**Background**
We run outpatient therapy clinics, and build and maintain our own equipment. Patients who relearn walking after a stroke or spinal injury now need two or three therapists to hold them and move their feet. We need a stationary footplate gait trainer with overhead weight relief. It carries the feet through a walking motion while a harness takes part of the patient's weight. We will build five a year.

**Goals**
- Patients up to 135 kg; proof load on the suspension 2 kN.
- Walking speed of 2 km/h at the longest step, against a stiff leg that resists with 600 N along the step.
- Step length adjustable over at least 100 mm, 400 mm included, without removing covers.
- Weight relief, averaged over a step, adjustable from zero to 700 N.
- Lifting travel of at least 800 mm, to raise a patient from a wheelchair. Lowering must also work without mains.
- Handholds for the patient that take 500 N each.
- A place for a therapist to sit on either side of the patient's legs, 1,000 N each.

**Constraints**
- Treatment room: at most 2.7 m long, 2.1 m wide and 2.6 m high.
- Wheelchair entry from behind on the room's own floor, at least 850 mm wide.
- Below 700 kg without the patient, and rolled aside by staff.
- Single-phase 230 V, 16 A; electrical safety to IEC 60601-1.
- Patient and therapist can each stop the machine. A stop must never drop the patient.
- Feet and hands near moving parts must be protected. A therapist is always present.
- Indoor use, wiped down with disinfectant. Cover edges hold against a 50 N pull by hand.
- Materials, bought parts and shop work below 45,000 euros a machine.

# The design

**What the patient asks of the machine**

A patient of 135 kg weighs 1,324 N, and at mid-step all of it can stand on one foot. The wheelchair has to come in from behind on the bare floor, so the floor stays open from the rear up to the nose. Each footplate must therefore hang inward from a side frame. That overhang sizes much of the steel.

**Moving two feet with one motor**

Each foot has to travel, lift and pitch. Separate actuators would give any gait, but they mean six servo axes, and 45,000 euros won't carry that. A crank gives all three motions. A carrier with 1,000 mm between its end pivots rides on the crank pin at its rear end and on a rail carriage at its front. The footplate's pivot sits 160 mm from the front end, so a 240 mm crank lifts it 2 × 240 × 0.16 = 77 mm. A tie rod from a 28 mm throw on the crank pin to a 75 mm lever on the plate's shaft pitches the foot.

My first thought is to put the cranks in the nose. Crank and carrier end sweep 2 × (240 + 40) = 560 mm of height, and the housing there is under 400 mm high. The cranks go into the feet of the columns, which are tall anyway.

Two gait motors would have to be kept half a turn apart by software. I use one. A gearbox turns the right layshaft, toothed belts and a cross shaft in the nose carry the motion to the left one, and a 3:1 belt drives each crank. This saves a motor, gearbox and drive, and the cranks stay in step with the power off.

The torque at the crank:
- weight: 1,324 N × 0.16 × 0.24 m = 51 N m
- stiff leg: 600 N × 0.24 m = 144 N m
- weight on the ball of the foot, 95 mm ahead of the pivot: 126 N m × 28/75 = 47 N m

That makes 242 N m. A 1.5 kW motor with 4.8 N m, through 25:1 and 3:1, gives 360 N m, or about 320 after losses. At 3,000 rpm the crank turns at 40 rpm. If one side takes everything, its layshaft carries 107 N m on a 38 mm pitch radius, so the belt pulls 2.8 kN. I specify carbon cords.

For the step length, the crank pin slides in a slot from 170 to 240 mm radius, which gives steps of 340 to 480 mm. An M10 screw clamps it with about 25 kN. At a friction of 0.15 that holds 3.75 kN, against the stiff leg's 600 N, which lies along the slot when the crank is level. A plugged slot in the service door lets a key reach the screw, and ticks beside it show the setting.

**The overhang**

The foot stands at 115 mm from the machine's centre and the rails at 562 and 670 mm. The inner rail is pressed down with 1,324 × 555/108 = 6.8 kN, shared by two blocks. Size 25 blocks are rated above 25 kN each. Their seats on bed and carriage are milled after welding, because welded plate isn't flat enough for rails.

The plate's shaft is S355, 40 mm thick in lever and bearings. At the end of the lever's keyway it sees 1,324 N × 0.418 m = 553 N m, or 103 MPa before any notch effect. This load returns at every step and the stiff leg adds its pull, so the fatigue strength of the keyway and of the hanger's welds must still be worked out before release. It turns in two sealed 6208 bearings in a turned hub. The hanger, 20 mm plate cut by laser, drops from the shaft's end and reaches inward under the foot. Two load cells under each footplate, at heel and ball, share the pitching moment.

**Holding the patient up**

A counterweight for 700 N of relief would be 71 kg of moving iron, whose inertia the patient feels at every step. Springs weigh little. Two springs press a sliding plate whose pulley hangs in the rope. Each has 6 mm wire, 46 mm mean diameter and 12 coils, so about 11 N/mm. A ball screw compresses them by up to 75 mm: 2 × 11 × 75 = 1,650 N on the plate, and half of that, about 820 N, in the rope. The screw's motor gives 1,790 N continuously.

Hoist and relief unit sit in the left column. On the canopy they would add their height above the patient and put their mass at the top. The rope climbs the column and drops from a pulley on a load pin. At the 2 kN proof load the drum needs 2,000 N × 52.5 mm = 105 N m, and a 400 W motor through a self-locking 200:1 worm gearbox gives 114 continuously and 260 at its peak. The rope is 5 mm HMPE that breaks at 24 kN, 18 times the patient. About three wraps stay on the drum at the bottom of the travel.

The columns are 100 × 60 × 4 tube. The rope hangs 1.21 m ahead of their knees, so 2 kN puts 1,210 N m into each: 37 MPa. The rope also hangs between the front and rear casters, so the load doesn't tip the machine.

**Hands, seats and stops**

The handrails are 40 × 4 tube in S355, lined with a second tube at the root. With 500 N on the grip's tip, the lever to the end of the lining is up to 1.08 m, which gives 145 MPa.

The therapists sit on the housings. An 8 mm steel plate under each seat stands on two legs bolted to the main beam. A load of 1,000 N on its inner edge, 180 mm beyond the legs, gives 60 MPa beside the plate's window, or 121 if it all goes to one side of the window.

With no floor in the well, a hanger comes down to about 29 mm above the ground. A light curtain looks across under the hangers, and a sensing edge lies under each bulge of the inner wall. Both stop the gait. Each grip has a stop button, and so has the back of each column. A stop takes the torque off and sets the brakes, and never frees the rope. A battery unit lowers the patient while its button is held.

**Frame, skin and cables**

At five a year I want no expensive tooling. The frame is sawn tube and laser-cut plate, welded, with bolted joints between side frames, nose tie and columns. Most covers are 3 mm ABS, formed hot over simple moulds and trimmed by router, so their walls get 1.5 to 2.5° of draft. Screws lie under the orange strips and the seats where they can. The white band round the arch should show no screws, so seven cleats are cemented behind it on each side.

Drives, safety relay and an isolation transformer sit on a panel in the right column. Leads from the left side cross under the roof, motor leads at one edge and load-cell leads at the other. The foot sensors' leads run as coils on a rod above the rails.

**Assembly and service**

Side frames with their rails and the nose tie come first, then shafts, cranks and linkages, then the belts, with the cranks timed half a turn apart. The columns follow. Hoist and panel are built on the bench and bolted in as units. Then come the covers, with the hangers fitted before the bulges, and the harness last. For service the upper white shell of each column comes off, after its handrail and service door, and exposes hoist or drives. The rope is renewed every year.

**Check against the brief**

- Patients up to 135 kg: missed for those taller than about 1.7 m, for want of head room; for the others it hangs on the fatigue strength of the plate's shaft and hanger, still to be worked out.
- Speed: met, 2 × 0.48 m × 40 rpm = 38.4 m/min, or 2.3 km/h. Stiff leg: met by calculation, 242 of 320 N m.
- Step length: met, 340 to 480 mm with the covers on.
- Relief: met, zero to about 770 N on average, once spreader and harness have taken some 50 N of the rope's pull. It isn't constant: it changes by 5.5 N for each millimetre that the pelvis rises or falls.
- Lifting travel: met, 950 mm. The wheelchair stops behind the footplates, so the rope slants as it lifts; that is to be tested. Raising from a wheelchair: missed. Once clear of the seat the patient would swing forward onto the footplates, so the harness needs a tether from its belt to the columns that lets out slowly. At the 27° of slant that the rope's guide allows, it has to hold 1,324 N × tan 27° = 675 N. Its brake, and anchors on the columns far enough behind the patient, are still to be worked out. Lowering on battery: to be tested.
- Suspension at 2 kN: hoist torque (105 N m of a peak of 260) and column stress (37 MPa of S235's 235) are sufficient; the whole path is to be proof-loaded.
- Handholds: tube sufficient, 145 of 355 MPa; welds and arms to be proof-loaded. Seats: plate sufficient, at most 121 of 235 MPa; to be proof-loaded.
- Room: met, 2,380 × 1,860 × 2,325 mm, and 2,525 mm high with the taller columns. Entry: met, 956 mm between the guards' lips as far as the footplates; beside those the bulges leave only about 750.
- Mass: met by estimate, 535 kg, on four casters; whether staff can roll it aside is to be tried.
- Supply: the 3.2 kVA transformer fits the 16 A circuit; start-up is to be tested. IEC 60601-1: to be tested.
- Stops, light curtain and sensing edges: to be tested.
- Cover edges at 50 N, and disinfectant on ABS, acrylic and seat cloth: to be tested.
- Cost: not costed; quotes and shop hours must be added up against the 45,000 euros before release. The single gait motor, the laser-cut and welded frame, and the standard bearings and rails serve it.

Two weak spots remain. The screw head under the spreader's cross bar is at 1,964 mm and the soles average 258 mm, so there is head room only for patients to about 1.7 m. The ceiling would allow taller columns, at the price of more bending in them. A taller patient's head would strike that screw, so the columns must grow by 200 mm, to 2,525 mm overall: 1,964 + 200 − 258 leaves 1,906 mm of head room, and the rope needs as much more travel. The columns lean by 22°, so if they were only made longer, the rope would hang 200 × tan 22° = 81 mm further forward than the feet need it. How it stays above them, and how posts, arch and covers follow, is still to be worked out. The model that follows has neither these columns nor the harness's tether yet, and both hold up its release. And the gap under the hangers is guarded by sensors, not closed, so the therapist's presence is part of the protection. Curtain and edges must be enough without it: before release the gait's stopping time is to be measured at full speed, and a hanger must stand before it reaches a shoe or crushes a hand.

design.py (build123d, millimetres) builds the pieces and their assembly, and ends with product, the parts list, where each made piece names the folder of its shop programs. Its other words: bodies: what moves as one, the first standing still; joins: how the copies of a body hold; joints: a tree, each at 0 in the pose drawn; stops: copies that meet at the end of a range; loops: pins that close a linkage; couples: gears, screws, belts and cables; springs: their two ends; cables: drawn only; order: each copy with the way it comes from, and how far; show: about six seconds of the product at work; bends: pressed aside as the other moves; carries: the load of its use; yearly: how many are made in a year; spec: the ratings, loads, sizes and flows of such a product; drives: what moves each axis; tools: tool points with their payload. Part 1 of 7:

FILE: design.py
import functools
import math
from collections import namedtuple
from contextlib import contextmanager
from itertools import accumulate
from types import SimpleNamespace

from build123d import *


# ---------------------------------------------------------------- sizes of the skin
# x forward, y to the patient's left, z up; the rope hangs at x = ROPE_X. Pieces of a side are drawn for the left one.
WALL = 3
SKIRT = 35  # lower edge of all covers above the floor
RUN_OFF = 60  # the bodies that the covers are cut from run on by this past a trimmed edge
GAP, GLUE, BUTT = 0.5, 0.08, 0.16  # at an open seam; in a cemented one; between two sawn edges that are cemented
LEAN, SHOULDER = 22, 39  # columns from upright; shoulders from level
Y_GREY, Y_SIDE, Y_CREASE, Y_WELL = 920, 830, 775, 480
GREY_DRAFT, WHITE_DRAFT, WELL_DRAFT = 2.5, 2.5, 1.5
BEVEL = Y_SIDE - Y_CREASE
GREY_R, WHITE_R, BEVEL_R, GROOVE_R = 16, 24, 20, 28  # edge radii
COLUMN = Rot(0, LEAN, 0)  # frame of the columns: its x is square to them ("n"), its z runs along them ("a")
N_FASCIA, FASCIA_T = -706, 12
A_GREY_SEAM, A_WHITE_SEAM, A_BAND_SEAM = 1600, 1520, 500
X_NOSE_SEAM = 435
X_COLUMN_SEAM, Z_COLUMN_SEAM = -394, 460  # seams in the white shell; its upper part comes off for hoist and drives
TOP_Z, TOP_FALL, NOSE_FALL = 476, 11, 7  # top of the housings at x = 0; its fall forward, and the nose's
N_GREY, N_WHITE = -1114.5, -1040.3  # front faces of the columns, at the crease
BAND = Plane(Rot(0, 0, 47) * Rot(0, 99, 0) * Rot(0, 0, 218))  # the band along the arch lies nearly in this plane
LOW = SKIRT - RUN_OFF
# Side views at the crease: (x, z, corner radius)
BACK = [(-876, 2092, 700), (-1507, 532, 456), (-1133, LOW, 0)]
GREY_FRONT = [(-380, LOW, 0), (-905, 735, 285), (-415, 1948, 450), (-103, 2206, 120), (260, 2206, 0)]
GREY_SIDE = GREY_FRONT + [(260, 2320, 0)] + BACK
WHITE_FRONT = [(600, TOP_Z - 600 * math.tan(math.radians(TOP_FALL)), 0), (-862, TOP_Z + 862 * math.tan(math.radians(TOP_FALL)), 170), (-225, 2220, 60)]
WHITE_SIDE = [(600, LOW, 0)] + WHITE_FRONT + BACK
LINER_FRONT = [(-509, 1517, 0), (-354, 1901, 330), (-72, 2100, 80), (260, 2100, 0)]
# Arches, seen square to the columns: (y of the upright part, a of its corner, radius, slope)
GREY_ARCH, BAND_ARCH = (Y_GREY, 1735, 420, SHOULDER), (Y_SIDE, 1692, 330, SHOULDER)
CREASE_ARCH, INNER_ARCH = (Y_CREASE, 1652, 275, SHOULDER), (Y_WELL, 1650, 330, 46)
A_CROWN, CROWN_R = 1935, 150  # top of the opening
ROOF_SIDE = [(260, 2343, 0), (-876, 2093, 700), (-1507, 532, 0), (260, 532, 0)]
ROOF_PLAN = [(-1000, 776, 0), (-790, 776, 200), (300, 202, 0)]  # seam between roof and shoulder
ROOF_EDGE = [(-333, 208, 80), (-770, 474, 260), (-1000, 520, 0)]  # over the opening
SLOPE = COLUMN * Rot(-SHOULDER, 0, 0)  # frame of a shoulder: its y runs down the slope
LINER_EDGE = [(-1064, -584, 8), (-1524, -584, 0), (-1361, -812, 900), (-1112, -1050, 100), (-1112, -1215, 0), (-826, -1215, 150), (-640, -1261, 0), (-640, 0, 0), (-1064, 0, 0)]
FASCIA = [(352, 1983, 25), (382, 2074, 8), (474, 2074, 16), (472, 2110, 16), (330, 2227, 30)]  # half of it: (y, a, radius)
FASCIA_SCREWS = [(336, 2007), (429, 2108), (300, 2197)]
GROOVE, SLOT = (120, 44, 28), (64, 36, 12)  # width at the rim, width of the floor, depth
STRIP_W, STRIP_T, STRIP_Z = 28, 3, 178
COLUMN_STRIP = [(-893, 175), (-1197, 626, 330), (-742, 1752)]
SIDE_STRIP = [(-470, 400), (-366, 256, 90), (380, STRIP_Z, 600), (540, STRIP_Z)]
NOSE_STRIP_L = 150  # on the nose's slanted face
SLOT_STRIP = [(-949, 1176), (-745, 1681)]
SCOOP, Y_SCOOP = [(-752, 1075, 40), (-752 - 463 * math.tan(math.radians(LEAN)), 612, 250), (-600, 543, 40), (-450, 680, 40), (-580, 1090, 40)], 590
NOTCH = [(-390, 0, 0), (-82, 0, 0), (-122, 140, 25), (-300, 140, 25)]
DOOR = [(-1215, 1122, 70), (-1452, 536, 400), (-1180, 130, 40), (-640, 130, 40), (-640, 486, 25), (-995, 565, 290), (-790, 1085, 20), (-805, 1122, 20)]
BULGE, Y_BULGE, BULGE_Z = [(-375, 0, 0), (402, 0, 0), (402, 325, 100), (-375, 482, 100)], 375, 171
BULGE_RIM, RIM_R = 16, 4  # the flange by which it lies on the wall, and the blend into that
NOSE_PLAN = [(330, Y_SIDE, 0), (580, Y_SIDE, 300), (938, 412, 200)]
WELL_PLAN = [(300, 474, 0), (565, 474, 280), (810, 160, 120)]  # at the skirt
DIP = [(400, 120), (205, 40)]  # (y, radius) of the shoulder and of the foot of the dip in the nose
DIP_Z, TOE = 180, [(825, 150), (640, -20), (825, -20)]  # the toe covers the cross shaft
SEAT, SEAT_Y, SEAT_R = [(-206, 430, 0), (394, 330, 0), (390, 577, 150), (-172, 577, 50)], (494, 756), 42


def sin(angle):
    return math.sin(math.radians(angle))


def cos(angle):
    return math.cos(math.radians(angle))


def tan(angle):
    return math.tan(math.radians(angle))


def path(corners, grow=0.0, closed=True):
    """Straights and arcs through (u, v, radius) corners; a closed one runs counter-clockwise and may be grown outward."""
    points, bends = [Vector(*c[:2]) for c in corners], []
    for k, p in enumerate(points):
        a, b = (p - points[k - 1]).normalized(), (points[(k + 1) % len(points)] - p).normalized()
        if not closed and k in (0, len(points) - 1):
            bends.append((p, p, p))
            continue
        turn = math.atan2(a.cross(b).Z, a.dot(b))
        out = Vector(a.Y + b.Y, -a.X - b.X).normalized()
        p += out * (grow / math.cos(turn / 2))
        r = corners[k][2] if len(corners[k]) > 2 else 0
        r = r and max(r + math.copysign(1, turn) * grow, 0)
        leg = r * abs(math.tan(turn / 2))
        bends.append((p - a * leg, p - out * math.copysign(r / math.cos(turn / 2) - r, turn), p + b * leg))
    edges = []
    for k, (start, middle, end) in enumerate(bends):
        if (end - start).length > 1e-6:
            edges.append(Edge.make_three_point_arc(start, middle, end))
        onward = bends[(k + 1) % len(bends)][0]
        if (closed or k < len(bends) - 1) and (onward - end).length > 1e-6:
            edges.append(Edge.make_line(end, onward))
    return Wire(edges)


def outline(corners, grow=0.0):
    """A face with those corners, in either order."""
    area = sum(p[0] * q[1] - p[1] * q[0] for p, q in zip(corners, corners[1:] + corners[:1]))
    return Face(path(corners if area > 0 else corners[::-1], grow))


def side_plane(y):
    """Sketch plane at y on which (u, v) is (x, z)."""
    return Plane.XZ.offset(-y)


def drafted(prism, base, slope):
    return prism.draft(prism.faces().filter_by(base, reverse=True), base, math.degrees(math.atan(slope)))


def across(corners, y0, y1, grow0=0.0, grow1=None):
    """A side view drawn out from y0 to y1, with draft if it grows."""
    prism = Solid.extrude(side_plane(y0) * outline(corners, grow0), (0, y1 - y0, 0))
    return prism if grow1 is None else drafted(prism, Plane((0, y0, 0), z_dir=(0, 1, 0)), (grow0 - grow1) / (y1 - y0))


def block(x0, x1, y0, y1, z0, z1):
    return Solid.make_box(x1 - x0, y1 - y0, z1 - z0, Plane((x0, y0, z0)))


def arch(shape, grow=0.0, top=2600):
    """All that lies inside an arch, as a prism square to the columns."""
    y, a, radius, slope = shape
    reach = min((top - a) / tan(slope), y + 100)
    corners = [(-400, -800), (y, -800), (y, a, radius), (y - reach, a + reach * tan(slope), CROWN_R * (top == A_CROWN)), (-400, a + reach * tan(slope))]
    return COLUMN * Solid.extrude(Plane.YZ.offset(-1900) * outline(corners, grow), (2100, 0, 0))


def seams(solid, one, other):
    """The edges of a solid that lie on the skins of two other shapes."""
    skins = [Shell(s.faces()) if isinstance(s, Solid) else s for s in (one, other)]
    return [e for e in solid.edges() if all(s.distance_to(e @ u) < 0.01 for s in skins for u in (0.3, 0.7))]


def creases(solid):
    """The edges of a solid at which its faces don't run on smoothly."""
    sides = {}
    for face in solid.faces():
        for edge in face.edges():
            sides.setdefault(edge, []).append(face.normal_at(edge @ 0.5))
    return [edge for edge, normals in sides.items() if normals[0].get_angle(normals[-1]) > 8]


def at_y(solid, y):
    return [e for e in solid.edges() if all(abs((e @ u).Y - y) < 0.01 for u in (0, 0.5, 1))]


def strip_face(corners, width):
    return Face(path(corners, closed=False).offset_2d(width / 2))


def groove(corners, size, y, inward, inset):
    """The cutter of a V groove along a side view, in a face at y."""
    rim, floor, depth = size
    spread = (rim - floor) / depth
    wider = 2 * inset * math.tan(math.atan(2 / spread) / 2)
    levels = [(y + inward * (depth + inset), floor + wider), (y + inward * (inset - 2), floor + wider + spread * (depth + 2))]
    return Solid.make_loft([(side_plane(v) * strip_face(corners, w)).outer_wire() for v, w in levels], ruled=True)


def grooved(body, corners, size, y, inward, inset):
    cutter = groove(corners, size, y, inward, inset)
    body = (body - cutter).solid()
    body = body.fillet(min(GROOVE_R, size[2]) - inset, seams(body, cutter, Face(Plane.XZ.offset(-y - inward * inset))))
    return body.fillet(8 + inset, at_y(body, y + inward * (size[2] + inset)))


def both_sides(half):
    """Corners (x, y, radius) of a left half, completed to a whole."""
    return half + [(x, -y, r) for x, y, r in half[::-1]]


def upright(corners, z0, z1, grow0=0.0, grow1=None):
    """A plan drawn out from z0 to z1, with draft if it grows."""
    prism = Solid.extrude(Pos(0, 0, z0) * outline(corners, grow0), (0, 0, z1 - z0))
    return prism if grow1 is None else drafted(prism, Plane.XY.offset(z0), (grow0 - grow1) / (z1 - z0))


def under(a):
    """All that lies below a seam across the columns."""
    return COLUMN * block(-2500, 1500, -1500, 1500, a - 3000, a)


def top_z(x, y):
    """Height of a housing's top."""
    return TOP_Z - x * tan(TOP_FALL) - (Y_CREASE - y) * tan(WHITE_DRAFT) / cos(TOP_FALL)


# ---------------------------------------------------------------- the skin: solid bodies; with an inset, the room inside them
@functools.cache
def grey_body(inset, y0):
    """Column and shoulder in one, from y0 outward."""
    y1 = Y_GREY + 10
    side = across(GREY_SIDE, y0, y1, *((Y_CREASE - y) * tan(GREY_DRAFT) - inset for y in (y0, y1)))
    roof = arch(GREY_ARCH, -inset)
    body = (side & roof).solid()
    rims = [e for e in seams(body, side, roof) if (e @ 0.5).Y > y0 + 1 and (e @ 0.5).X < 250 and (e @ 0.5).Z > 0]
    return grooved(body.fillet(GREY_R - inset, rims), COLUMN_STRIP, GROOVE, Y_GREY, -1, inset)


def white_side(inset):
    return across(WHITE_SIDE, Y_WELL - 30, Y_SIDE, *((y - Y_CREASE) * tan(WHITE_DRAFT) - inset for y in (Y_WELL - 30, Y_SIDE)))


def white_rounded(face, inset):
    """The white body outside an inner face, with its edges rounded."""
    body = white_side(inset).split(face, Keep.TOP)
    return body.fillet(WHITE_R - inset, [e for e in seams(body, Face(face), Face(face)) if (e @ 0.5).Z > 0 and (e @ 0.5).X < 550])


@functools.cache
def column_body(inset):
    plain = white_rounded(Plane((0, Y_WELL + inset, 0), z_dir=(0, 1, 0)), inset)
    scoop = across(SCOOP, Y_WELL - 10, Y_SCOOP + inset, inset + 100 * tan(WHITE_DRAFT), inset)
    scoop = scoop.fillet(22 + inset, at_y(scoop, Y_SCOOP + inset))
    body = (plain - scoop).solid()
    return grooved(body.fillet(10 - inset, seams(body, scoop, plain)), SLOT_STRIP, SLOT, Y_WELL, 1, inset)


WELL_FACE = Plane((0, WELL_PLAN[0][1], SKIRT), x_dir=(1, 0, 0), z_dir=(0, -cos(WELL_DRAFT), sin(WELL_DRAFT)))  # a housing's inner face


@functools.cache
def housing_body(inset):
    return white_rounded(-WELL_FACE.offset(-inset), inset)


@functools.cache
def side_body(inset):
    """Outer wall of a housing, with the bevel that sweeps up into the column."""
    corners = [(750, -150, 0), (750, top_z(750, Y_CREASE), 0), WHITE_FRONT[1], (*WHITE_FRONT[2][:2], 0), (-1600, 2220, 0), (-1600, -150, 0)]
    lower = inset * math.sqrt(2)
    body = across(corners, Y_CREASE - 20, Y_SIDE - inset, 20 - lower, inset - BEVEL - lower)
    return grooved(body.fillet(BEVEL_R - inset, at_y(body, Y_SIDE - inset)), SIDE_STRIP, GROOVE, Y_SIDE, -1, inset)


def bulge_prism(*levels):
    return upright([(x, z - SKIRT, r) for x, z, r in BULGE], *levels)


@functools.cache
def bulge_body(inset):
    """In the frame of the inner face."""
    high = Y_WELL - Y_BULGE
    body = bulge_prism(-30, high - inset, 3 - inset, -(high - inset) / 10 - inset)
    body = body.fillet(48 - inset, body.edges().group_by(Axis.Z)[-1].filter_by(lambda e: (e @ 0.5).Y > 0))
    rim = bulge_prism(-30, WALL - inset, BULGE_RIM + 40)
    whole = (body + rim).solid()
    return whole.fillet(RIM_R + inset, [e for e in seams(whole, body, rim) if (e @ 0.5).Z > -1])


def nose_top(inset):
    """All that lies under the top of the nose and its dip."""
    floor = DIP_Z + (NOSE_PLAN[2][0] - BEVEL - X_NOSE_SEAM) * tan(NOSE_FALL)
    half = [(1000, -300, 0), (1000, top_z(X_NOSE_SEAM, 1000), 0), (DIP[0][0], top_z(X_NOSE_SEAM, DIP[0][0]), DIP[0][1]), (DIP[1][0], floor, DIP[1][1])]
    way = Vector(1, 0, -tan(NOSE_FALL))
    section = Plane.YZ.offset(X_NOSE_SEAM) * outline(half + [(-y, z, r) for y, z, r in half[::-1]], -inset)
    return Solid.extrude(Pos(way * -200) * section, way * 900)


def nose_line(depth, z, length):
    """The nose's outline at a height, set in by depth: from the seam round the corner and along the slanted face."""
    start, corner, end = (Vector(x, y) for x, y, _ in NOSE_PLAN)
    way = (end - corner).normalized()
    half_turn = way.get_angle(Vector(1, 0, 0)) / 2
    corner += Vector(-tan(half_turn), -1) * depth
    end = corner + way * ((NOSE_PLAN[1][2] - depth) * tan(half_turn) + length)
    return Pos(0, 0, z) * path([(start.X - 20, corner.Y), (corner.X, corner.Y, NOSE_PLAN[1][2] - depth), (end.X, end.Y)], closed=False), way


def nose_groove(inset):
    rim, floor, depth = GROOVE
    spread = (rim - floor) / depth
    half = floor / 2 + inset * math.tan(math.atan(2 / spread) / 2)
    line, way = nose_line(0, STRIP_Z, NOSE_STRIP_L)
    flank = [(-depth - inset, half), (10 - inset, half + spread * (depth + 10) / 2)]
    run = Solid.sweep(Plane(line @ 0, x_dir=(0, 1, 0), z_dir=(1, 0, 0)) * outline(flank + [(u, -v) for u, v in flank[::-1]]), line)
    end = Plane(line @ 1, x_dir=(-way.Y, way.X, 0), z_dir=way)
    return (run + Solid.revolve(end * outline(flank + [(flank[1][0], 0), (flank[0][0], 0)]), 180, Axis(line @ 1, end.x_dir))).solid()


@functools.cache
def nose_body(inset):
    wall, top = upright(both_sides(NOSE_PLAN), LOW, 500, -inset), nose_top(inset)
    body = (wall & top).solid()
    body = body.chamfer(BEVEL - inset * (2 - math.sqrt(2)), None, [e for e in seams(body, wall, top) if (e @ 0.5).X > 340])
    body = body.fillet(BEVEL_R - inset, [e for e in creases(body) if e.bounding_box().min.Z > 60 and (e @ 0.5).X > 340])
    cutters = [nose_groove(inset), nose_groove(inset).mirror(Plane.XZ)]
    body = (body - cutters).solid()
    body = body.fillet(GROOVE_R - inset, [e for c in cutters for e in seams(body, c, wall) if (e @ 0.5).X > 340])
    return body.fillet(8 + inset, [e for e in creases(body) if abs((e @ 0.5).Z - STRIP_Z) < GROOVE[1] and (e @ 0.5).X > 340])


@functools.cache
def well_body(inset):
    well = upright(both_sides(WELL_PLAN), LOW - 10, 500, *(inset + (z - SKIRT) * tan(WELL_DRAFT) for z in (LOW - 10, 500)))
    top = nose_top(inset) & block(340, 1000, -950, 950, LOW, 600)
    body = (top - well).solid()
    body = body.fillet(WHITE_R - inset, [e for e in seams(body, well, top) if e.bounding_box().min.Z > 60 and (e @ 0.5).X > 345])
    return (body + across(TOE, -450, 450, -inset)).solid()


@functools.cache
def liner_body(inset):
    """Left half of the underside of the arch."""
    side = side_plane(Y_CREASE + 250) * outline(LINER_FRONT + [(260, 2900, 0), (-1400, 2900, 0), (-1400, 1870, 0)], -inset)
    way = Vector(-tan(WHITE_DRAFT) / cos(LEAN), -1, 0)
    side, opening = Solid.extrude(Pos(-250 * way.X, 0, 0) * side, way * (Y_CREASE + 550)), arch(INNER_ARCH, inset, A_CROWN)
    body = (side - opening).solid()
    front = [e for e in seams(body, side, opening) if (COLUMN.inverse() * Pos(e @ 0.5)).position.X > -1150 and (e @ 0.5).Y > -290]
    return body.fillet(WHITE_R - inset, front)


def arch_y(shape, a):
    """Half width of an arch at a."""
    y, corner, radius, slope = shape
    rise = a - corner + radius * tan(45 - slope / 2)
    if rise < radius * cos(slope):
        return y - radius + math.sqrt(radius**2 - max(rise, 0) ** 2)
    return y - (a - corner) / tan(slope)


def band_edge(front, shape, shift):
    """Points along which a front face meets an arch; shift gives that face's move at a point's y, from its normal."""
    points = []
    for edge, count in zip((Plane.XZ * path(front, closed=False)).edges(), (8, 7, 4, 3, 4)):
        for k in range(count):
            on, way, y = edge @ (k / count), edge % (k / count), Y_CREASE
            for _ in range(6):
                point = on + shift(y, Vector(way.Z, 0, -way.X))
                y = arch_y(shape, point.X * sin(LEAN) + point.Z * cos(LEAN))
            points.append(Vector(point.X, y, point.Z))
    return points


def band_rails(wider=0.0):
    """The two edges of the back of the white band, in its own frame."""
    start = lambda n: (n * cos(LEAN) + 400 * sin(LEAN), 400 * cos(LEAN) - n * sin(LEAN), 0)
    inner = band_edge([start(N_WHITE)] + LINER_FRONT[1:], (Y_CREASE + 1.2, *CREASE_ARCH[1:]), lambda y, out: Vector((y - Y_CREASE) * tan(WHITE_DRAFT) / cos(LEAN), 0, 0) - out * 4)
    outer = band_edge([start(N_GREY)] + GREY_FRONT[2:], BAND_ARCH, lambda y, out: out * ((Y_CREASE - y) * tan(GREY_DRAFT) + 2))
    steps = [0, *accumulate((b - a).length for a, b in zip(inner, inner[1:]))]
    return [Edge.make_spline([BAND.to_local_coords(p + (p - q) * wider) for p, q in zip(one, other)], parameters=steps) for one, other in ((inner, outer), (outer, inner))]


@functools.cache
def seat_body(inset):
    side = across(SEAT, SEAT_Y[0] - 30, SEAT_Y[1] + 30, -inset)
    front = Solid.extrude(Plane.YZ.offset(-300) * outline([(SEAT_Y[0], 300), (SEAT_Y[1] + 12, 300), (SEAT_Y[1] - 14, 600), (SEAT_Y[0] + 4, 600)], -inset), (800, 0, 0))
    body = (side & front).solid()
    return body.fillet(SEAT_R - inset, [e for e in seams(body, side, front) if (e @ 0.5).Z > top_z((e @ 0.5).X, 640) - 45 and e.bounding_box().max.Z > 432])


def shell(body, keep, frame=Location()):
    """The wall of a body, as far as it lies in keep, seen from a frame."""
    return frame.inverse() * ((body(0) & keep) - body(WALL)).solid()


@functools.cache
def column_cover():
    return shell(lambda inset: grey_body(inset, 200), block(-1600, 0, Y_CREASE + 1, 1000, SKIRT, 2400) & under(A_GREY_SEAM), COLUMN)


@functools.cache
def shoulder_cover():
    front = across([(-750, 1900), (-300, 2150), (400, 2290), (400, 1500), (-750, 1500)], 0, 1000)
    roof = upright(ROOF_PLAN + [(300, 0, 0), (-1000, 0, 0)], 1500, 2500)
    keep = COLUMN * block(-1700, N_FASCIA - BUTT, 210, 1000, A_GREY_SEAM + BUTT, 2400) - (arch(CREASE_ARCH, 40) & front) - (roof - front)
    return shell(lambda inset: grey_body(inset, 200), keep, COLUMN)


@functools.cache
def roof_cover():
    half = [(x, y - 2, r) for x, y, r in ROOF_PLAN[::-1]]
    plan = upright(half + ROOF_EDGE[::-1] + [(x, -y, r) for x, y, r in ROOF_EDGE + half[::-1]], 1500, 2500)
    under_roof = across(ROOF_SIDE, -900, 900, -WALL) & plan & block(-848, 168, -800, 800, 1500, 2500)
    return Solid.thicken(Shell([f for f in under_roof.faces() if f.normal_at().Z > 0.3]), WALL)


@functools.cache
def column_shell(low, high):
    keep = block(-1600, X_COLUMN_SEAM, 400, Y_CREASE, low, high) & under(A_WHITE_SEAM - GAP)
    return shell(column_body, keep - across(DOOR, 450, 520, 1))


@functools.cache
def housing_shell():
    return shell(housing_body, block(X_COLUMN_SEAM + BUTT, X_NOSE_SEAM - GAP, 400, Y_CREASE, SKIRT, 700))


@functools.cache
def side_panel():
    keep = block(-1000, X_NOSE_SEAM - GAP, Y_CREASE + GAP, 900, SKIRT, 1000) - (block(-1100, 0, 700, 950, 0, 1100) - under(A_BAND_SEAM - GAP))
    keep &= across(WHITE_SIDE, 700, 950, -GAP - 0.25)  # the bevel's feather edge is broken
    return shell(side_body, keep - across(GREY_SIDE, 700, 950, 1) - across(NOTCH, 700, 950))


@functools.cache
def bulge_cover():
    return shell(bulge_body, block(-500, 500, BULGE_Z - SKIRT, 600, 0, 200) & bulge_prism(-10, 210, BULGE_RIM))


def nose_seam(grow):
    return upright(both_sides(NOSE_PLAN), LOW, 600, grow - BEVEL - 12)


@functools.cache
def nose_cover():
    return shell(nose_body, block(X_NOSE_SEAM + GAP, 1000, -900, 900, SKIRT, 600) - nose_seam(GLUE))


@functools.cache
def well_wall():
    return shell(well_body, block(X_NOSE_SEAM + GAP, 1000, -900, 900, SKIRT, 600) & nose_seam(0))


@functools.cache
def liner_half():
    keep = arch(CREASE_ARCH) & COLUMN * block(-1700, N_FASCIA, -50, 900, A_WHITE_SEAM + GAP, 2400) & SLOPE * upright(LINER_EDGE, 1300, 2100)
    return shell(liner_body, keep, SLOPE)


@functools.cache
def band_strip():
    back = Face.make_surface_from_curves(*band_rails())
    ends = [[BAND.to_local_coords((COLUMN * Pos(*p)).position) for p in pair] for pair in (((N_WHITE, Y_CREASE, A_BAND_SEAM + 2), (N_GREY, Y_SIDE, A_BAND_SEAM + 2)), ((N_FASCIA - 8, 352, 1996), (N_FASCIA - 8, 370, 2074)))]
    strip = Solid.extrude(back, (0, 0, WALL + 0.1))
    for (p, q), side in zip(ends, (1, -1)):
        normal = (q - p).cross(Vector(0, 0, 1)).normalized()
        strip = strip.split(Plane(p, z_dir=normal * math.copysign(1, normal.X) * side), Keep.TOP)
    return strip.solid()


def band_room():
    """The room behind the band, wider than it, and wider still 300 further back."""
    near, far = band_rails(0.45), band_rails(1.0)
    far = [(Pos(0, 0, -300) * scale(e, 1.05, about=(near[0] @ 0 + near[0] @ 1) / 2)).edge() for e in far]
    ring = [near[0], near[1], far[1], far[0]]
    sides = [Face.make_surface_from_curves(a, b) for a, b in zip(ring, ring[1:] + ring[:1])]
    ends = [Face.make_surface_from_curves(*(Edge.make_line(pair[0] @ u, pair[1] @ u) for pair in (near, far))) for u in (0, 1)]
    return Solid(Shell(sides + ends)).fix()


# ---------------------------------------------------------------- places
X, Y, Z = Vector(1, 0, 0), Vector(0, 1, 0), Vector(0, 0, 1)
LEFT, RIGHT = 1, -1
Member = namedtuple("Member", "place length cuts")  # a sawn length along its own z; cuts: the normals of its two ends
Stride = namedtuple("Stride", "angle pin slide hub tip back tilt pitch")


def aim(origin, z_dir, x_dir=None):
    z_dir = Vector(z_dir).normalized()
    x_dir = Vector(x_dir) if x_dir is not None else Y if abs(z_dir.Y) < 0.9 else X
    return Plane(Vector(origin), x_dir=x_dir - z_dir * x_dir.dot(z_dir), z_dir=z_dir).location


def spot(frame, *point):
    return (frame * Pos(*point)).position


def turned_by(frame, way):
    return spot(frame, *way) - frame.position


def normal(place):
    return place.z_axis.direction


def polar(radius, angle):
    return Vector(radius * cos(angle), radius * sin(angle))


def heading(way):
    return math.degrees(math.atan2(way.Y, way.X))


def facing_in(y, point=(0, 0), turn=0):
    """Frame at y whose (x, y) is the side view's (x, z); its z points to the well."""
    point = Vector(point)
    return aim((point.X, y, point.Y), -Y, (cos(turn), 0, sin(turn)))


def facing_out(y, point=(0, 0), turn=0):
    return facing_in(y, point, turn) * Rot(180, 0, 0)


def grid(place, du, dv):
    return [place * Pos(u * du / 2, v * dv / 2) for u in (-1, 1) for v in (-1, 1)]


def pair(place, du):
    return [place * Pos(u * du / 2, 0) for u in (-1, 1)]


def lifted(spots, height, over=False):
    return [s * Pos(0, 0, height) * Rot(180 * over, 0, 0) for s in spots]


def seen(place, spots):
    return [place.inverse() * s for s in spots]


def mirrored(place, flip="Y"):
    """The place on the right side for a piece that is its own mirror image across its flip axis."""
    origin, x_dir, z_dir = (Vector(v.X, -v.Y, v.Z) for v in (place.position, turned_by(place, X), normal(place)))
    return aim(origin, z_dir * (-1 if flip == "Z" else 1), x_dir * (-1 if flip == "X" else 1))


def both(spots):
    return spots + [mirrored(s) for s in spots]


def member(start, end, x_dir, cut0=None, cut1=None):
    start, end = Vector(start), Vector(end)
    place = aim(start, end - start, x_dir)
    cuts = [turned_by(place.inverse(), cut) if cut is not None else Z for cut in (cut0, cut1)]
    return Member(place, (end - start).length, [c * math.copysign(1, c.Z) for c in cuts])


def reach(point, way, face):
    """Where a line meets the plane of a place."""
    return point + way * ((face.position - point).dot(normal(face)) / way.dot(normal(face)))


def foot(point, face):
    return aim(reach(point, normal(face), face), normal(face))


def post(head, face, under=WALL):
    """A post from under a cover's screw back to the face of a tube."""
    start, way = spot(head, 0, 0, -under), -normal(head)
    slanted = abs(way.dot(normal(face))) < 0.9999
    return member(start, reach(start, way, face), normal(face) if slanted else None, None, normal(face))


def flank(start, end, draft):
    """The drafted face that runs along a straight of a side view; it leans in toward +y by draft."""
    start, end = (Vector(p[0], Y_CREASE, p[1]) for p in (start, end))
    return aim(start, Y.cross((end - start).normalized()) * cos(draft) + Y * sin(draft), end - start)


def on_line(start, end, x):
    return x, start[1] + (end[1] - start[1]) * (x - start[0]) / (end[0] - start[0])


# ---------------------------------------------------------------- sizes of the frame
PLATE, SHIM, CLAMP_SLIT = 12, 2, 3
PRESS, BUSHING_PRESS = 0.02, 0.03  # a seat is so much under its ball bearing, or under its linear bushing; both go in with retaining compound
CLEAR = {3: 3.4, 4: 4.5, 5: 5.5, 6: 6.6, 8: 9, 10: 11, 12: 13.5, 16: 16.5}
PITCH = {3: 0.5, 4: 0.7, 5: 0.8, 6: 1, 8: 1.25, 10: 1.5, 12: 1.75, 16: 2}
BEAM, SLIM, POST, TIE, ARM = (60, 80, 4), (40, 80, 3), (100, 60, 4), (50, 50, 5), (60, 40, 3)  # box tubes: width, height, wall
POST_D, VENT, WASHER_T = 16, 8, 2.5
Z_BEAM, Y_BEAM, Y_INNER, Y_POST = 80, 670, 562, 825
Z_UNDER = Z_BEAM + BEAM[1] / 2  # underside of deck and bed
Z_DECK = Z_UNDER + PLATE
X_TAIL, X_FRONT, X_OUTER_END, X_INNER = -1080, 596, -745, (-120, 590)
MAIN_BEAM = member((X_TAIL, Y_BEAM, Z_BEAM), (X_FRONT, Y_BEAM, Z_BEAM), Y)
OUTER_BEAM = member((X_TAIL, Y_POST, Z_BEAM), (X_OUTER_END, Y_POST, Z_BEAM), Y)
TAIL_BEAM = member((X_TAIL - BEAM[0] / 2, 535, Z_BEAM), (X_TAIL - BEAM[0] / 2, Y_POST + BEAM[0] / 2, Z_BEAM), X)
INNER_BEAM = member((X_INNER[0], Y_INNER, Z_BEAM), (X_INNER[1], Y_INNER, Z_BEAM), Y)
OUTER_TIE = member((X_OUTER_END - 22, Y_BEAM + BEAM[0] / 2, Z_BEAM), (X_OUTER_END - 22, Y_POST - BEAM[0] / 2, Z_BEAM), X)
INNER_TIES = [member((x, Y_INNER + SLIM[0] / 2, Z_BEAM), (x, Y_BEAM - BEAM[0] / 2, Z_BEAM), X) for x in (X_INNER[0] + 80, X_INNER[1] - 40)]
ON_BEAMS = Pos(0, 0, Z_UNDER + PLATE / 2)
DECK = [(-1175, 535, 10), (-1085, 535, 10), (-1085, 645, 10), (-690, 645, 10), (-690, 720, 30), (-760, 893, 20), (-1000, 893, 40), (-1175, 845, 30)]
BED = [(-155, 536, 10), (592, 536, 10), (592, 720, 10), (490, 810, 25), (375, 810, 10), (375, 698, 10), (-235, 698, 10), (-235, 824, 10), (-345, 824, 10), (-345, 645, 10), (-155, 645, 10)]
CASTERS, FLOOR_LOCK, FOOT_PLATE, FOOT_HOLES = [Pos(-1030, 747.5, Z_UNDER), Pos(430, 763, Z_UNDER) * Rot(0, 0, 90)], Pos(-290, 778, Z_UNDER), 90, 70
PEDAL, PEDAL_AT, PEDAL_BAR = (150, 100, 30), FLOOR_LOCK * Pos(85, 102, -18), (30, 8)
POCKET, POCKET_FLANGE = [(-372, 0, 0), (-115, 0, 0), (-115, 143, 8), (-372, 143, 8)], 10
Y_POCKET = (Y_BEAM + BEAM[0] / 2 + 1, 773, Y_SIDE - WALL)  # its lip; its step round the seat leg; its mouth

END_FLANGE = [(-58, -42, 10), (58, -42, 10), (58, 70, 10), (44, 96, 10), (-44, 96, 10), (-58, 70, 10)]
JOINT_FACE = aim((X_FRONT + PLATE, Y_BEAM, Z_BEAM), X, Y)
TIE_SCREWS = grid(JOINT_FACE * Pos(0, 0, PLATE), 86, 44)  # class 10.9, drawn up to 65 N m
Z_TIE, X_TIE = 144, 853
NOSE_WAY = (Vector(NOSE_PLAN[2][:2]) - Vector(NOSE_PLAN[1][:2])).normalized()
TIE_START = Vector(X_FRONT + 2 * PLATE, Y_BEAM, Z_TIE)
TIE_KNEE = reach(TIE_START, NOSE_WAY, aim((X_TIE, 0, 0), X))
# The tie takes the side frames' roll at each step. A plate in each knee keeps its tubes square, and their ends are welded through the whole wall
KNEE_PLATE, KNEE_PLATE_T, KNEE_PLATE_AT = (64, 68, 12), 8, aim(TIE_KNEE, NOSE_WAY - Y, Z)  # height, width, corner radius
TIE_LEG_END, TIE_BAR_END = (reach(TIE_KNEE, way, KNEE_PLATE_AT * Pos(0, 0, s * KNEE_PLATE_T / 2)) for way, s in ((NOSE_WAY, -1), (Y, 1)))
TIE_LEG = member(TIE_START, TIE_LEG_END, Z.cross(NOSE_WAY), X, NOSE_WAY - Y)
TIE_BAR = member(TIE_BAR_END, (X_TIE, -TIE_BAR_END.Y, Z_TIE), X, NOSE_WAY - Y, (-NOSE_WAY.X, NOSE_WAY.Y - 1, 0))
NOSE_ARC_END = Vector(*NOSE_PLAN[1][:2], STRIP_Z) + NOSE_WAY * NOSE_PLAN[1][2] * tan(NOSE_WAY.get_angle(X) / 2)
NOSE_SCREWS = [aim(NOSE_ARC_END + NOSE_WAY * s - Z.cross(NOSE_WAY) * GROOVE[2], Z.cross(NOSE_WAY), NOSE_WAY) for s in (50, 130)]
NOSE_POST = (16, 2 * (STRIP_Z - Z_TIE - TIE[1] / 2), 65)  # a bar that lies on the tie
# The nose is sat, knelt and stepped on: each shoulder lies on a steel plate that stands on the tie, and the dip on a packing strip
STAND, NOSE_PLATE_T, NOSE_INSET = (30, 30, 2), 4, 65
NOSE_TOP = aim((0, 0, top_z(X_NOSE_SEAM, 0) + X_NOSE_SEAM * tan(NOSE_FALL)), (tan(NOSE_FALL), -tan(WHITE_DRAFT) / cos(TOP_FALL), 1), X)
NOSE_PLATE_AT, NOSE_UNDER = (NOSE_TOP * Pos(0, 0, -WALL - NOSE_PLATE_T * u) for u in (0.5, 1))
NOSE_CORNER = Vector(NOSE_PLAN[1][:2]) - Vector(tan(NOSE_WAY.get_angle(X) / 2), 1) * NOSE_INSET
NOSE_PLATE = [(439, NOSE_CORNER.Y, 0), (439, 510, 5), (545, 500, 100), (640, 445, 20), (*tuple(reach(NOSE_CORNER, NOSE_WAY, facing_in(445)))[:2], 10), (NOSE_CORNER.X, NOSE_CORNER.Y, 230)]  # in plan
STAND_FEET = [TIE_START + NOSE_WAY * s + Z * TIE[1] / 2 for s in (80, 240)]
ARM_UNDER = NOSE_UNDER * Pos(0, 0, -STAND[1])
NOSE_ARM = member(*(reach(Vector(x, STAND_FEET[0].Y, 0), Z, NOSE_UNDER * Pos(0, 0, -STAND[1] / 2)) for x in (445, STAND_FEET[0].X + STAND[0] / 2)), normal(NOSE_TOP))
NOSE_STANDS = [member(p, reach(p, Z, face), X, None, normal(NOSE_TOP)) for p, face in zip(STAND_FEET, (ARM_UNDER, NOSE_UNDER))]
PACKING_L, X_PACKING = 340, (846, 872)
PACKING = [(x, Z_TIE + TIE[1] / 2) for x in X_PACKING] + [(x, DIP_Z + (NOSE_PLAN[2][0] - BEVEL - x) * tan(NOSE_FALL) - WALL / cos(NOSE_FALL)) for x in X_PACKING[::-1]]

N_POST, A_KNEE, LOWER_LEAN = -1344, 132, 34
N_WAY, A_WAY = turned_by(COLUMN, X), turned_by(COLUMN, Z)
LOWER_WAY = Vector(-sin(LOWER_LEAN), 0, cos(LOWER_LEAN))
KNEE, NECK, CROWN = (spot(COLUMN, *p) for p in ((N_POST, Y_POST, A_KNEE), (N_POST, Y_POST, 1560), (N_FASCIA - 2 * PLATE, 205, 2113)))
POST_FOOT = reach(KNEE, LOWER_WAY, Pos(0, 0, Z_DECK + PLATE))
BEAM_WAY = (CROWN - NECK).normalized()
NECK_T, NECK_D, NECK_PLATE = 8, 150, aim(NECK, A_WAY + BEAM_WAY)
LOWER_POST = member(POST_FOOT, KNEE, X, Z, LOWER_WAY + A_WAY)
UPPER_POST = member(KNEE, reach(KNEE, A_WAY, NECK_PLATE * Pos(0, 0, -NECK_T / 2)), X, LOWER_WAY + A_WAY, normal(NECK_PLATE))
SHOULDER_BEAM = member(reach(NECK, BEAM_WAY, NECK_PLATE * Pos(0, 0, NECK_T / 2)), CROWN, Z, normal(NECK_PLATE), N_WAY)
BEAM_TOP, BEAM_BOTTOM = (SHOULDER_BEAM.place * aim((s * POST[0] / 2, 0, 0), X * s) for s in (1, -1))
FOOT_FLANGE, FOOT_AT = (200, 134), Pos(POST_FOOT.X, Y_POST, Z_DECK + PLATE / 2)
FOOT_SCREWS = [s * Pos(0, 0, PLATE / 2) for s in grid(FOOT_AT, 150, 98) + pair(FOOT_AT * Rot(0, 0, 90), 98)]
FOOT_DOWELS, DOWEL = pair(FOOT_AT, 168), (10, 22)
Y_MOUNT = Y_POST - POST[1] / 2  # hoist and electrical panel lie on the posts' inner faces
MOUNT_FACE = COLUMN * facing_in(Y_MOUNT, (N_POST, 0))
MOUNT_SCREWS = [MOUNT_FACE * Pos(n, a) for n, a in ((-25, 610), (25, 610), (-25, 790), (25, 790), (-25, 1130), (-25, 1300))]
FASCIA_BACK = COLUMN * aim((N_FASCIA, 0, 0), X, Y)  # its (x, y) is (y, a)
CANOPY_TIE = [(347, 1990, 8), (347, 2040, 8), (290, 2060, 10), (290, 2100, 10), (447, 2100, 4), (447, 2112, 4), (335, 2205, 10)]
CROWN_FLANGE, CROWN_AT = (186, 202), aim(CROWN + N_WAY * PLATE / 2 - A_WAY * 17 - Y * 8, N_WAY, Y)
CROWN_SCREWS = [FASCIA_BACK * Pos(y, a) for y, a in ((122, 2172), (272, 2180), (122, 2060), (190, 2012))]  # their nuts lie clear of the slanting beam
CROWN_HOLE = 14  # wide holes take up what the welded columns stray

SEAT_TOP = aim((0, Y_CREASE, TOP_Z), (tan(TOP_FALL), -tan(WHITE_DRAFT) / cos(TOP_FALL), 1), (1, 0, -tan(TOP_FALL)))
SEAT_PLATE, SEAT_PLATE_T, BOARD_T, CLOTH_T = [(-165, -255, 20), (375, -255, 20), (375, -5, 10), (-165, -5, 10)], 8, 12, 1.5
SEAT_SCREWS = grid(SEAT_TOP * Pos(105, -160), 300, 130)
X_LEGS, Y_LEG = (-90, 330), Y_BEAM + BEAM[0] / 2 + ARM[0] / 2
SEAT_UNDER = SEAT_TOP * Pos(0, 0, -WALL - SEAT_PLATE_T)
SEAT_LEGS = [member((x, Y_LEG, 42), reach(Vector(x, Y_LEG, 0), Z, SEAT_UNDER), Y, None, normal(SEAT_TOP)) for x in X_LEGS]
LEG_FACE = facing_out(Y_LEG + ARM[0] / 2)
CRUSH_TUBE, CRUSH_HOLE = (15, 2), 15.25  # sleeves that keep bolted tubes from caving in
LEG_BOLTS = [facing_out(Y_LEG + ARM[0] / 2, (x, Z_BEAM + dz)) for x in X_LEGS for dz in (-20, 20)]

# Screws of the covers lie under strips and seats, near the floor or on top of the canopy; each has a post on the frame.
# The posts are tacked on with the drilled covers as their template.
SIDE_SCREWS = [facing_out(Y_SIDE - GROOVE[2], on_line(SIDE_STRIP[1], SIDE_STRIP[2], x)) for x in X_LEGS]
COLUMN_SCREWS = [facing_out(Y_GREY - GROOVE[2], on_line(*COLUMN_STRIP[k : k + 2], x)) for k, x in ((0, -970), (1, -1060), (1, -780))]
SKIRT_SCREWS = [facing_in(Y_WELL, (x, Z_BEAM - 20)) for x in (-1050, -440)]
SHELL_SCREWS = [COLUMN * facing_in(Y_WELL + SLOT[2], (-1320, a)) for a in (830, 1115)]
BEAM_AT = lambda u, face: spot(SHOULDER_BEAM.place, face * POST[0] / 2, 0, u * SHOULDER_BEAM.length)
SHOULDER_SCREWS = [foot(BEAM_AT(u, 1), flank(GREY_SIDE[5], BACK[0], GREY_DRAFT)) for u in (0.27, 0.38)]
ROOF_SCREWS = [foot(BEAM_AT(u, 1), flank(*ROOF_SIDE[:2], 0)) for u in (0.64, 0.85)]
LINER_WAY = Vector(-tan(WHITE_DRAFT) / cos(LEAN), -1, 0)
LINER_FACES = [aim((p[0], Y_CREASE, p[1]), Vector(q[0] - p[0], 0, q[1] - p[1]).cross(LINER_WAY)) for p, q in (LINER_FRONT[1:3], LINER_FRONT[2:4])]
LINER_PADS, PAD = [foot(BEAM_AT(u, -1), face) for u, face in zip((0.5, 0.88), LINER_FACES)], (38, 1.5)
SIDE_POSTS = [post(s, LEG_FACE) for s in SIDE_SCREWS]
COLUMN_POSTS = [post(s, facing_out(Y_POST + POST[1] / 2)) for s in COLUMN_SCREWS]
SHELL_POSTS = [post(s, MOUNT_FACE) for s in SHELL_SCREWS]
SKIRT_POSTS = [post(s, facing_in(Y_BEAM - BEAM[0] / 2)) for s in SKIRT_SCREWS]
WELL_CORNER, WELL_R = Vector(WELL_PLAN[1][:2]), WELL_PLAN[1][2]
WELL_CENTRE = WELL_CORNER - Vector(tan((Vector(WELL_PLAN[2][:2]) - WELL_CORNER).get_angle(X) / 2), 1) * WELL_R
WELL_SCREW = aim(WELL_CENTRE + polar(WELL_R + (Z_BEAM + 10 - SKIRT) * tan(WELL_DRAFT), 82) + Z * (Z_BEAM + 10), Z * tan(WELL_DRAFT) - polar(1, 82))
WELL_POST = post(WELL_SCREW, facing_in(Y_INNER - SLIM[0] / 2))
SHOULDER_POSTS, ROOF_POSTS = ([post(s, BEAM_TOP) for s in screws] for screws in (SHOULDER_SCREWS, ROOF_SCREWS))
LINER_POSTS = [post(s, BEAM_BOTTOM, WALL + PAD[1]) for s in LINER_PADS]
# A folded rail lies behind each straight of the seam in a column's back, on stays from the post; white shell and grey cover are both screwed to it
Seam = namedtuple("Seam", "place length white grey stays")  # its z runs up the seam and its x into the column; screws and stays are measured from its middle
SEAM_T, SEAM_LAP, SEAM_FLANGE, STAY = 3, 28, 24, (20, 20, 2)
SEAM_IN = WALL + SEAM_T / 2 + 0.02
SEAM_EDGE = SEAM_IN + SEAM_LAP * tan(WHITE_DRAFT)
SEAM_LINE = [(SEAM_EDGE, -SEAM_LAP), (SEAM_IN, 0, 1.5 * SEAM_T), (SEAM_EDGE, SEAM_LAP, 1.5 * SEAM_T), (SEAM_EDGE + SEAM_FLANGE, SEAM_LAP)]


def seam_frame(low, high, along):
    low, high = (Vector(p[0], Y_CREASE, p[1]) for p in (low, high))
    way = (high - low).normalized()
    return aim(low + way * along, way, Y.cross(way))


def seam_screws(seam, side):
    """Those of the white shell (-1) or of the grey cover (1)."""
    y, spots = (13, seam.grey) if side > 0 else (16, seam.white)
    return [seam.place * aim((y * tan(WHITE_DRAFT), side * y, z), (-1, side * tan(WHITE_DRAFT), 0)) for z in spots]


def stays(seam, post_size):
    back = post_size.place * aim((-POST[0] / 2, 0, 0), -X)
    starts = [spot(seam.place, SEAM_EDGE + 2 * SEAM_T, SEAM_LAP + (SEAM_T + STAY[0]) / 2, z) for z in seam.stays]
    length = round((starts[0] - back.position).dot(normal(back)))
    return [member(end + normal(back) * length, end, Y) for end in (reach(p, normal(back), back) for p in starts)]


UPPER_SEAM = Seam(seam_frame(BACK[1], BACK[0], 775), 1040, (-500, -250, 0, 250, 500), (-470, -160, 160, 470), (-430, 0, 430))
LOWER_SEAM = Seam(seam_frame(BACK[2], BACK[1], 290), 250, (-105, 105), (-85, 85), (0,))
UPPER_STAYS, LOWER_STAYS = stays(UPPER_SEAM, UPPER_POST), stays(LOWER_SEAM, LOWER_POST)
SHELL_RIM_SCREWS, SKIRT_RIM_SCREWS, COVER_RIM_SCREWS = seam_screws(UPPER_SEAM, -1), seam_screws(LOWER_SEAM, -1), seam_screws(UPPER_SEAM, 1) + seam_screws(LOWER_SEAM, 1)
DOOR_TAB, DOOR_EDGES = (36, 40, 8), [(0, 0.15), (0, 0.55), (2, 0.2), (2, 0.85), (3, 0.8)]  # (edge of the door, share of its length)
DOOR_TABS = [
    facing_in(Y_WELL, Vector(DOOR[k][:2]) * (1 - u) + Vector(DOOR[k + 1][:2]) * u, heading(Vector(DOOR[k + 1][:2]) - Vector(DOOR[k][:2])) + 90) * Pos(6, 0)
    for k, u in DOOR_EDGES
]
DOOR_SCREWS = [tab * Pos(7, 0) for tab in DOOR_TABS]
CLEAT = [(N_GREY - 0.1, 779), (N_GREY - 2.1, 825), (N_GREY + 2.5, 827.7), (N_GREY + 42, 797.6), (N_WHITE - 3.6, 774), (N_WHITE - 4.2, 760), (N_WHITE - 24, 760)]  # (n, y) between band and column cover; its toe backs the white shell's rim
CLEATS, CLEAT_T = [COLUMN * Pos(0, 0, a) for a in (560, 900, 1240)], 12
ARCH_CLEATS, ARCH_CLEAT = {"Neck cleat": 0.55, "Shoulder cleat": 0.67, "Arch cleat": 0.79, "Crown cleat": 0.91}, (64, 30)  # share of the band's length; reach along the band and along the grey cover
COVE, Z_COVE = [(-1, 0), (44, 0), (44, 1), (-1, 12)], 562  # the facet between the white wall and the grey column's foot, and its upper end
COVE_WAY = (Vector(GREY_FRONT[1][0], 0, GREY_FRONT[1][1]) - Vector(GREY_FRONT[0][0], 0, LOW)).normalized()
COVE_STRIP = member(*(reach(Vector(GREY_FRONT[0][0], Y_SIDE, LOW), COVE_WAY, Pos(0, 0, z)) for z in (SKIRT, Z_COVE)), X, Z, (sin(TOP_FALL), 1, cos(TOP_FALL)))
BULGE_CLEAT, BULGE_EDGES = [(WALL + 0.1, 0), (30, 0), (30, 25), (WALL + 2.6, 25)], [(1, 0.73), (2, 0.42), (2, 0.78), (3, 0.52)]
BULGE_CORNERS = [Vector(x, z - SKIRT) for x, z, _ in BULGE + BULGE[:1]]
BULGE_SIDES = [(BULGE_CORNERS[k], BULGE_CORNERS[k + 1] - BULGE_CORNERS[k], u) for k, u in BULGE_EDGES]
BULGE_CLEATS = [WELL_FACE.location * aim(start + way * u, way, Z.cross(way)) for start, way, u in BULGE_SIDES]
CLEAT_PILOT = aim((18, 0, 0), -Y)
BULGE_SCREWS = lifted([cleat * CLEAT_PILOT for cleat in BULGE_CLEATS], WALL)
WALL_SLOT = [(-338, 190, 45), (-250, 164, 100), (270, 164, 100), (365, 190, 45), (365, 305, 45), (90, 352, 150), (-150, 352, 100), (-338, 320, 45)]  # 25 from the plate shaft, 80 at its ends
BRUSH_T, BRUSH_LAP, BRUSH_PARTING = 1.5, 12, (220, 60)  # a brush seal closes that slot
BUTTON_D, SOCKET_D, FASCIA_R = 16, 24, 4
BACK_FACE = flank(*BACK[:2], -WHITE_DRAFT)
# Each column has a stop button in its back; the right one has the other controls under it
REAR_STOP, RESET_AT, LOWER_AT, PENDANT_SOCKET, MAIN_SWITCH = (foot(spot(COLUMN, -1600, 560, a), BACK_FACE) for a in (900, 820, 740, 440, 360))
PENDANT, MAGNET, DOCK, DOCK_AT = (72, 170, 28), (20, 60, 3), (60, 120, 3), foot(spot(COLUMN, -1600, 680, 680), BACK_FACE)
PENDANT_AT = DOCK_AT * Pos(0, 0, DOCK[2] + MAGNET[2])
AIR_HOLES = [foot(spot(COLUMN, -1600, 550 + 22 * u, 1130 + 22 * v), BACK_FACE) for u in range(9) for v in range(5)]
REAR_SOCKETS = [foot(Vector(-1330, y, 280), flank(*BACK[1:], -WHITE_DRAFT)) for y in (725, 680)]  # mains and network

# ---------------------------------------------------------------- sizes of the gait drive
CRANK_AT, LAY_AT, CROSS_AT = Vector(-830, 300), Vector(-1185, 220), Vector(775, 72)
CRANK_RADII, CRANK_ANGLE = (170, 240), 120  # steps from 340 to 480; the left crank's angle from forward
CARRIER_L, HUB_GAP, Z_SLIDE = 1000, 160, 250
LEVER_L, ROD_L, THROW, THROW_ANGLE = 75, 844, 28, 156  # the tie rod's pin stands off the crank pin by THROW

# The step length is set with the covers on: the controller parks a crank pointing back, an 8 mm key goes through the slot in the door and slackens
# the crank pin's screw, the footplate is pushed until the key stands at its tick, and the screw is drawn up to 45 N m. Pin and carrier stay in place.
TANG, CRANK_SLOT_R = (24, 17, 14), 5.5  # on crank pin and nut: over the tips, across the flats, length of the flats; the corners of their slot
STEP_RANGE = (CRANK_RADII[0] - CRANK_RADII[1], 0)
KEY_SLOT, KEY_SLOT_AT, TICK, TICK_PITCH = (82, 10), CRANK_AT - X * sum(CRANK_RADII) / 2, (0.3, 8), 10  # a tick for each 20 of step
LINK_T, LEVER_T = 20, 25
LEVER_BOSS, LEVER_EARS, PINCH_REACH = 34, (52, 40), 40  # radius; reach and width of its clamp; the pinch screw from the axis
Y_LONG_BELT, Y_LEVER, Y_CARRIER, Y_CRANK, Y_CHEEK, Y_SHORT_BELT = 505, 509, 586, 610, 676, 745  # lanes, from the well outward
Y_HUB, HUB_L, HUB_D, HUB_SHOULDER = Y_LEVER + LEVER_T + SHIM, 126, 92, 96
HUB_BEARING, PIN_BEARING, SHEAVE_BEARING = (40, 80, 18), (25, 52, 18), (20, 47, 14)  # 6208, 2205, 6204
BALL_W, HEAD_T, END_T = 20, 15, 6
Y_ROD = Y_LEVER + LEVER_T + BALL_W / 2
ROD_D, ROD_END_L, ROD_BACK = 16, 48, 30  # ROD_BACK: from a rod end's eye to the rod
COLLAR_D, PIN_HEAD_D = 56, 76
SHAFT_D, CRANK_SHAFT_D = 25, 35
KEYS = {25: (8, 7, 4), 35: (10, 8, 5), 40: (12, 8, 5)}  # DIN 6885: width, height, depth in the shaft
FLANGED = {25: (130, 68, 99, 14, 36, 27, 6), 35: (161, 90, 130, 16, 44, 34, 8)}  # UCFL205, UCFL207: length, width, bolts, flange, height, housing, set screw
FLANGED_HOLE = 16
TEETH, BELT_PITCH, BELT_W, PULLEY_W, BELT_T = (30, 90), 8, 21, 28, 3
PULLEY_D = [round(z * BELT_PITCH / math.pi - 1.6, 1) for z in TEETH]
Y_LAY_CHEEK, Y_LUG = 565, 446
CHEEK = [(-1165, Z_DECK), (-700, Z_DECK), (-732, 352, 40), (-930, 352, 40), (-1010, 295, 100), (-1238, 295, 25), (-1238, 172, 25)]
CHEEK_WINDOW = [(-1090, 175, 20), (-940, 175, 20), (-950, 255, 20), (-1090, 255, 20)]
LAY_CHEEK = [(-1165, Z_DECK), (-1100, Z_DECK), (-1138, 295, 25), (-1230, 295, 25), (-1230, 172, 25)]
LUG = [(702, 40, 15), (848, 40, 15), (848, Z_TIE - TIE[1] / 2), (765, Z_TIE - TIE[1] / 2), (702, 100, 15)]
TENSION = 6  # travel of the slots that tension the belts
LAY_SHAFT = (Y_LONG_BELT - PULLEY_W / 2, Y_SHORT_BELT + PULLEY_W / 2)
PULLEY_HUB = (70, 25)  # on the crank pulley, for its long key
Y_CRANK_KEY, Y_CRANK_END = Y_SHORT_BELT + PULLEY_HUB[1] / 2, Y_SHORT_BELT + PULLEY_W / 2 + PULLEY_HUB[1] + 3
TAPER_BUSH = (47.5, 44, 25)  # size 1210: both ends, length
RAIL_L, RAIL_W, RAIL_H, RAIL_PITCH, X_RAIL = 680, 23, 22, 60, 219  # profile rail, size 25
BLOCK, BLOCK_HOLES, BLOCK_GAP = (84, 48, 40), 35, 100  # two blocks to a rail take the overhung foot's yaw as a couple
BUFFER, BUFFER_SEAT = (30, 30), 12
# Bed and carriage plate are milled after welding; the inner rail and its blocks lie against an edge, the outer ones find their own line.
SEAT_DEPTH = 2
RAIL_SEATS = [(Y_INNER + RAIL_W / 2 - BUFFER[0] - 2, Y_INNER + RAIL_W / 2), (Y_BEAM - RAIL_W / 2 - 1, Y_BEAM + RAIL_W / 2 + 1)]  # from y to y
BLOCK_SEATS = [(Y_INNER - BLOCK[1] / 2 - 2, Y_INNER + BLOCK[1] / 2), (Y_BEAM - BLOCK[1] / 2 - 2, Y_BEAM + BLOCK[1] / 2 + 6)]
Z_SEAT = Z_DECK - SEAT_DEPTH
RAILS = [Pos(X_RAIL, y, Z_SEAT) for y in (Y_INNER, Y_BEAM)]
RAIL_HOLES = [Pos((k - 5) * RAIL_PITCH, 0) for k in range(11)]
BUFFERS = pair(Pos(X_RAIL, sum(RAIL_SEATS[0]) / 2, Z_SEAT), RAIL_L + BUFFER[0])
Z_CARRIAGE, CARRIAGE_T = Z_SEAT + BLOCK[2], 10
COIL_ROD_D, Y_COIL, Z_COIL, X_COIL = 8, 690, 335, (-250, 575)  # the coiled lead of a foot sensor slides on it
COIL_ROD = [(X_COIL[0], Z_UNDER + 1), (X_COIL[0], Z_COIL, 20), (X_COIL[1], Z_COIL, 20), (X_COIL[1], Z_UNDER + 1)]
Y_UPRIGHTS = (Y_HUB - SHIM - PLATE / 2, Y_HUB + HUB_L + SHIM + PLATE / 2)
Y_FOOT, Y_HANGER, FOOTPLATE, TREAD_T, FOOT_SENSOR, SENSOR_HOLES = 115, 422, (330, 140, 8), 3, (80, 32), 42
Z_PAD = -TREAD_T - FOOTPLATE[2] - FOOT_SENSOR[1]
SENSORS = pair(Location(), FOOTPLATE[0] - FOOTPLATE[1])  # one under the heel and one under the ball of the foot, so that neither carries the pitching moment
HANGER_LEG, FORK = (401, 449), COLLAR_D / 2 + 0.15  # 25 from bulge and wall; its head forks over the shaft's end, and is welded along both prongs and across that end
HANGER = [(HANGER_LEG[1], -FORK), (Y_HANGER, -FORK), (Y_HANGER, FORK), (HANGER_LEG[1], FORK), (HANGER_LEG[1], 48, 6), (HANGER_LEG[0], 48, 25), (HANGER_LEG[0], -157, 14), (335, -157, 60)]
HANGER += [(165, Z_PAD - PLATE, 10), (85, Z_PAD - PLATE), (85, -78, 15), (300, -190, 80), (HANGER_LEG[1], -190, 50)]
BINDING_W, HEEL_CUP, X_BINDINGS, X_CUP_SCREW = 40, (55, 3), (10, 100), -78
INSTEP, BUCKLE_BAR, BINDING_TAIL = 85, 42, 60  # top of a binding and the bar of its buckle, over the screws; its free end
Servo = namedtuple("Servo", "side length pilot holes screw shaft")
GAIT_MOTOR, HOIST_MOTOR, RELIEF_MOTOR = Servo(130, 230, 110, 102.5, 8, 22), Servo(60, 150, 50, 49.5, 5, 14), Servo(60, 150, 50, 49.5, 5, 14)
Gearbox = namedtuple("Gearbox", "d width holes neck offset motor")
GAIT_GEARBOX, HOIST_GEARBOX = Gearbox(124, 90, 76, 95, 0, GAIT_MOTOR), Gearbox(150, 112, 126, 150, -63, HOIST_MOTOR)
GAIT_GEARBOX_AT = facing_in(Y_CHEEK - PLATE / 2, LAY_AT)
ENCODER, MAGNET_T, ENCODER_ARM_T = (58, 32), 7, 4
Y_ENCODER = Y_CRANK_END + MAGNET_T + 2 + ENCODER[1]
ENCODER_ARM_L = (Vector(CRANK_AT.X, Y_POST, CRANK_AT.Y) - KNEE).dot(Y.cross(LOWER_WAY)) - POST[0] / 2
# Guards close the underside, where a toe or finger could come under the skirts; their lines are (y, z).
GUARD_T, GUARD_R, Z_GUARD, Y_GUARD, X_GUARDS = 1.5, 3, 26, Y_BEAM - 10, (-1140, -500, 590)
CRANK_GUARD = [(478, Z_GUARD), (518, Z_GUARD, GUARD_R), (540, 12, GUARD_R), (Y_GUARD, 12, GUARD_R), (Y_GUARD, Z_BEAM - BEAM[1] / 2)]
BELT_GUARD = [CRANK_GUARD[0], (Y_GUARD, Z_GUARD, GUARD_R), CRANK_GUARD[-1]]
PULLEY_GUARD = [(Y_LUG - PLATE / 2 - GUARD_T / 2, 57), (Y_LUG - PLATE / 2 - GUARD_T / 2, Z_GUARD, GUARD_R), (524, Z_GUARD, GUARD_R), (524, 114)]
PULLEY_GUARD_L, PULLEY_GUARD_AT = 140, aim((760, 0, 0), X, Y)
GUARD_SCREWS = pair(facing_in(Y_LUG - PLATE / 2 - GUARD_T, (PULLEY_GUARD_AT.position.X, 49)), 60)
# A light curtain looks across the well's floor, under the hangers' lowest point, from 600 behind their reach: a shoe that comes in stops the gait drive.
CURTAIN, CURTAIN_EAR, CURTAIN_AT = (1400, 32, 15), (20, 3), Pos(-210, 497, Z_GUARD - GUARD_T / 2)
CURTAIN_HOLES = pair(Location(), CURTAIN[0] + CURTAIN_EAR[0])
# A sensing edge under each bulge stops it for a hand between that edge and the rising hanger.
SENSING_EDGE, EDGE_GRIP = (640, 12, 9), 8  # long, under the bulge, thick; how far it grips the wall
SENSING_EDGE_AT = WELL_FACE.location * Pos((BULGE[0][0] + BULGE[1][0]) / 2, BULGE_Z - SKIRT, Y_WELL - Y_BULGE - WALL / 2)
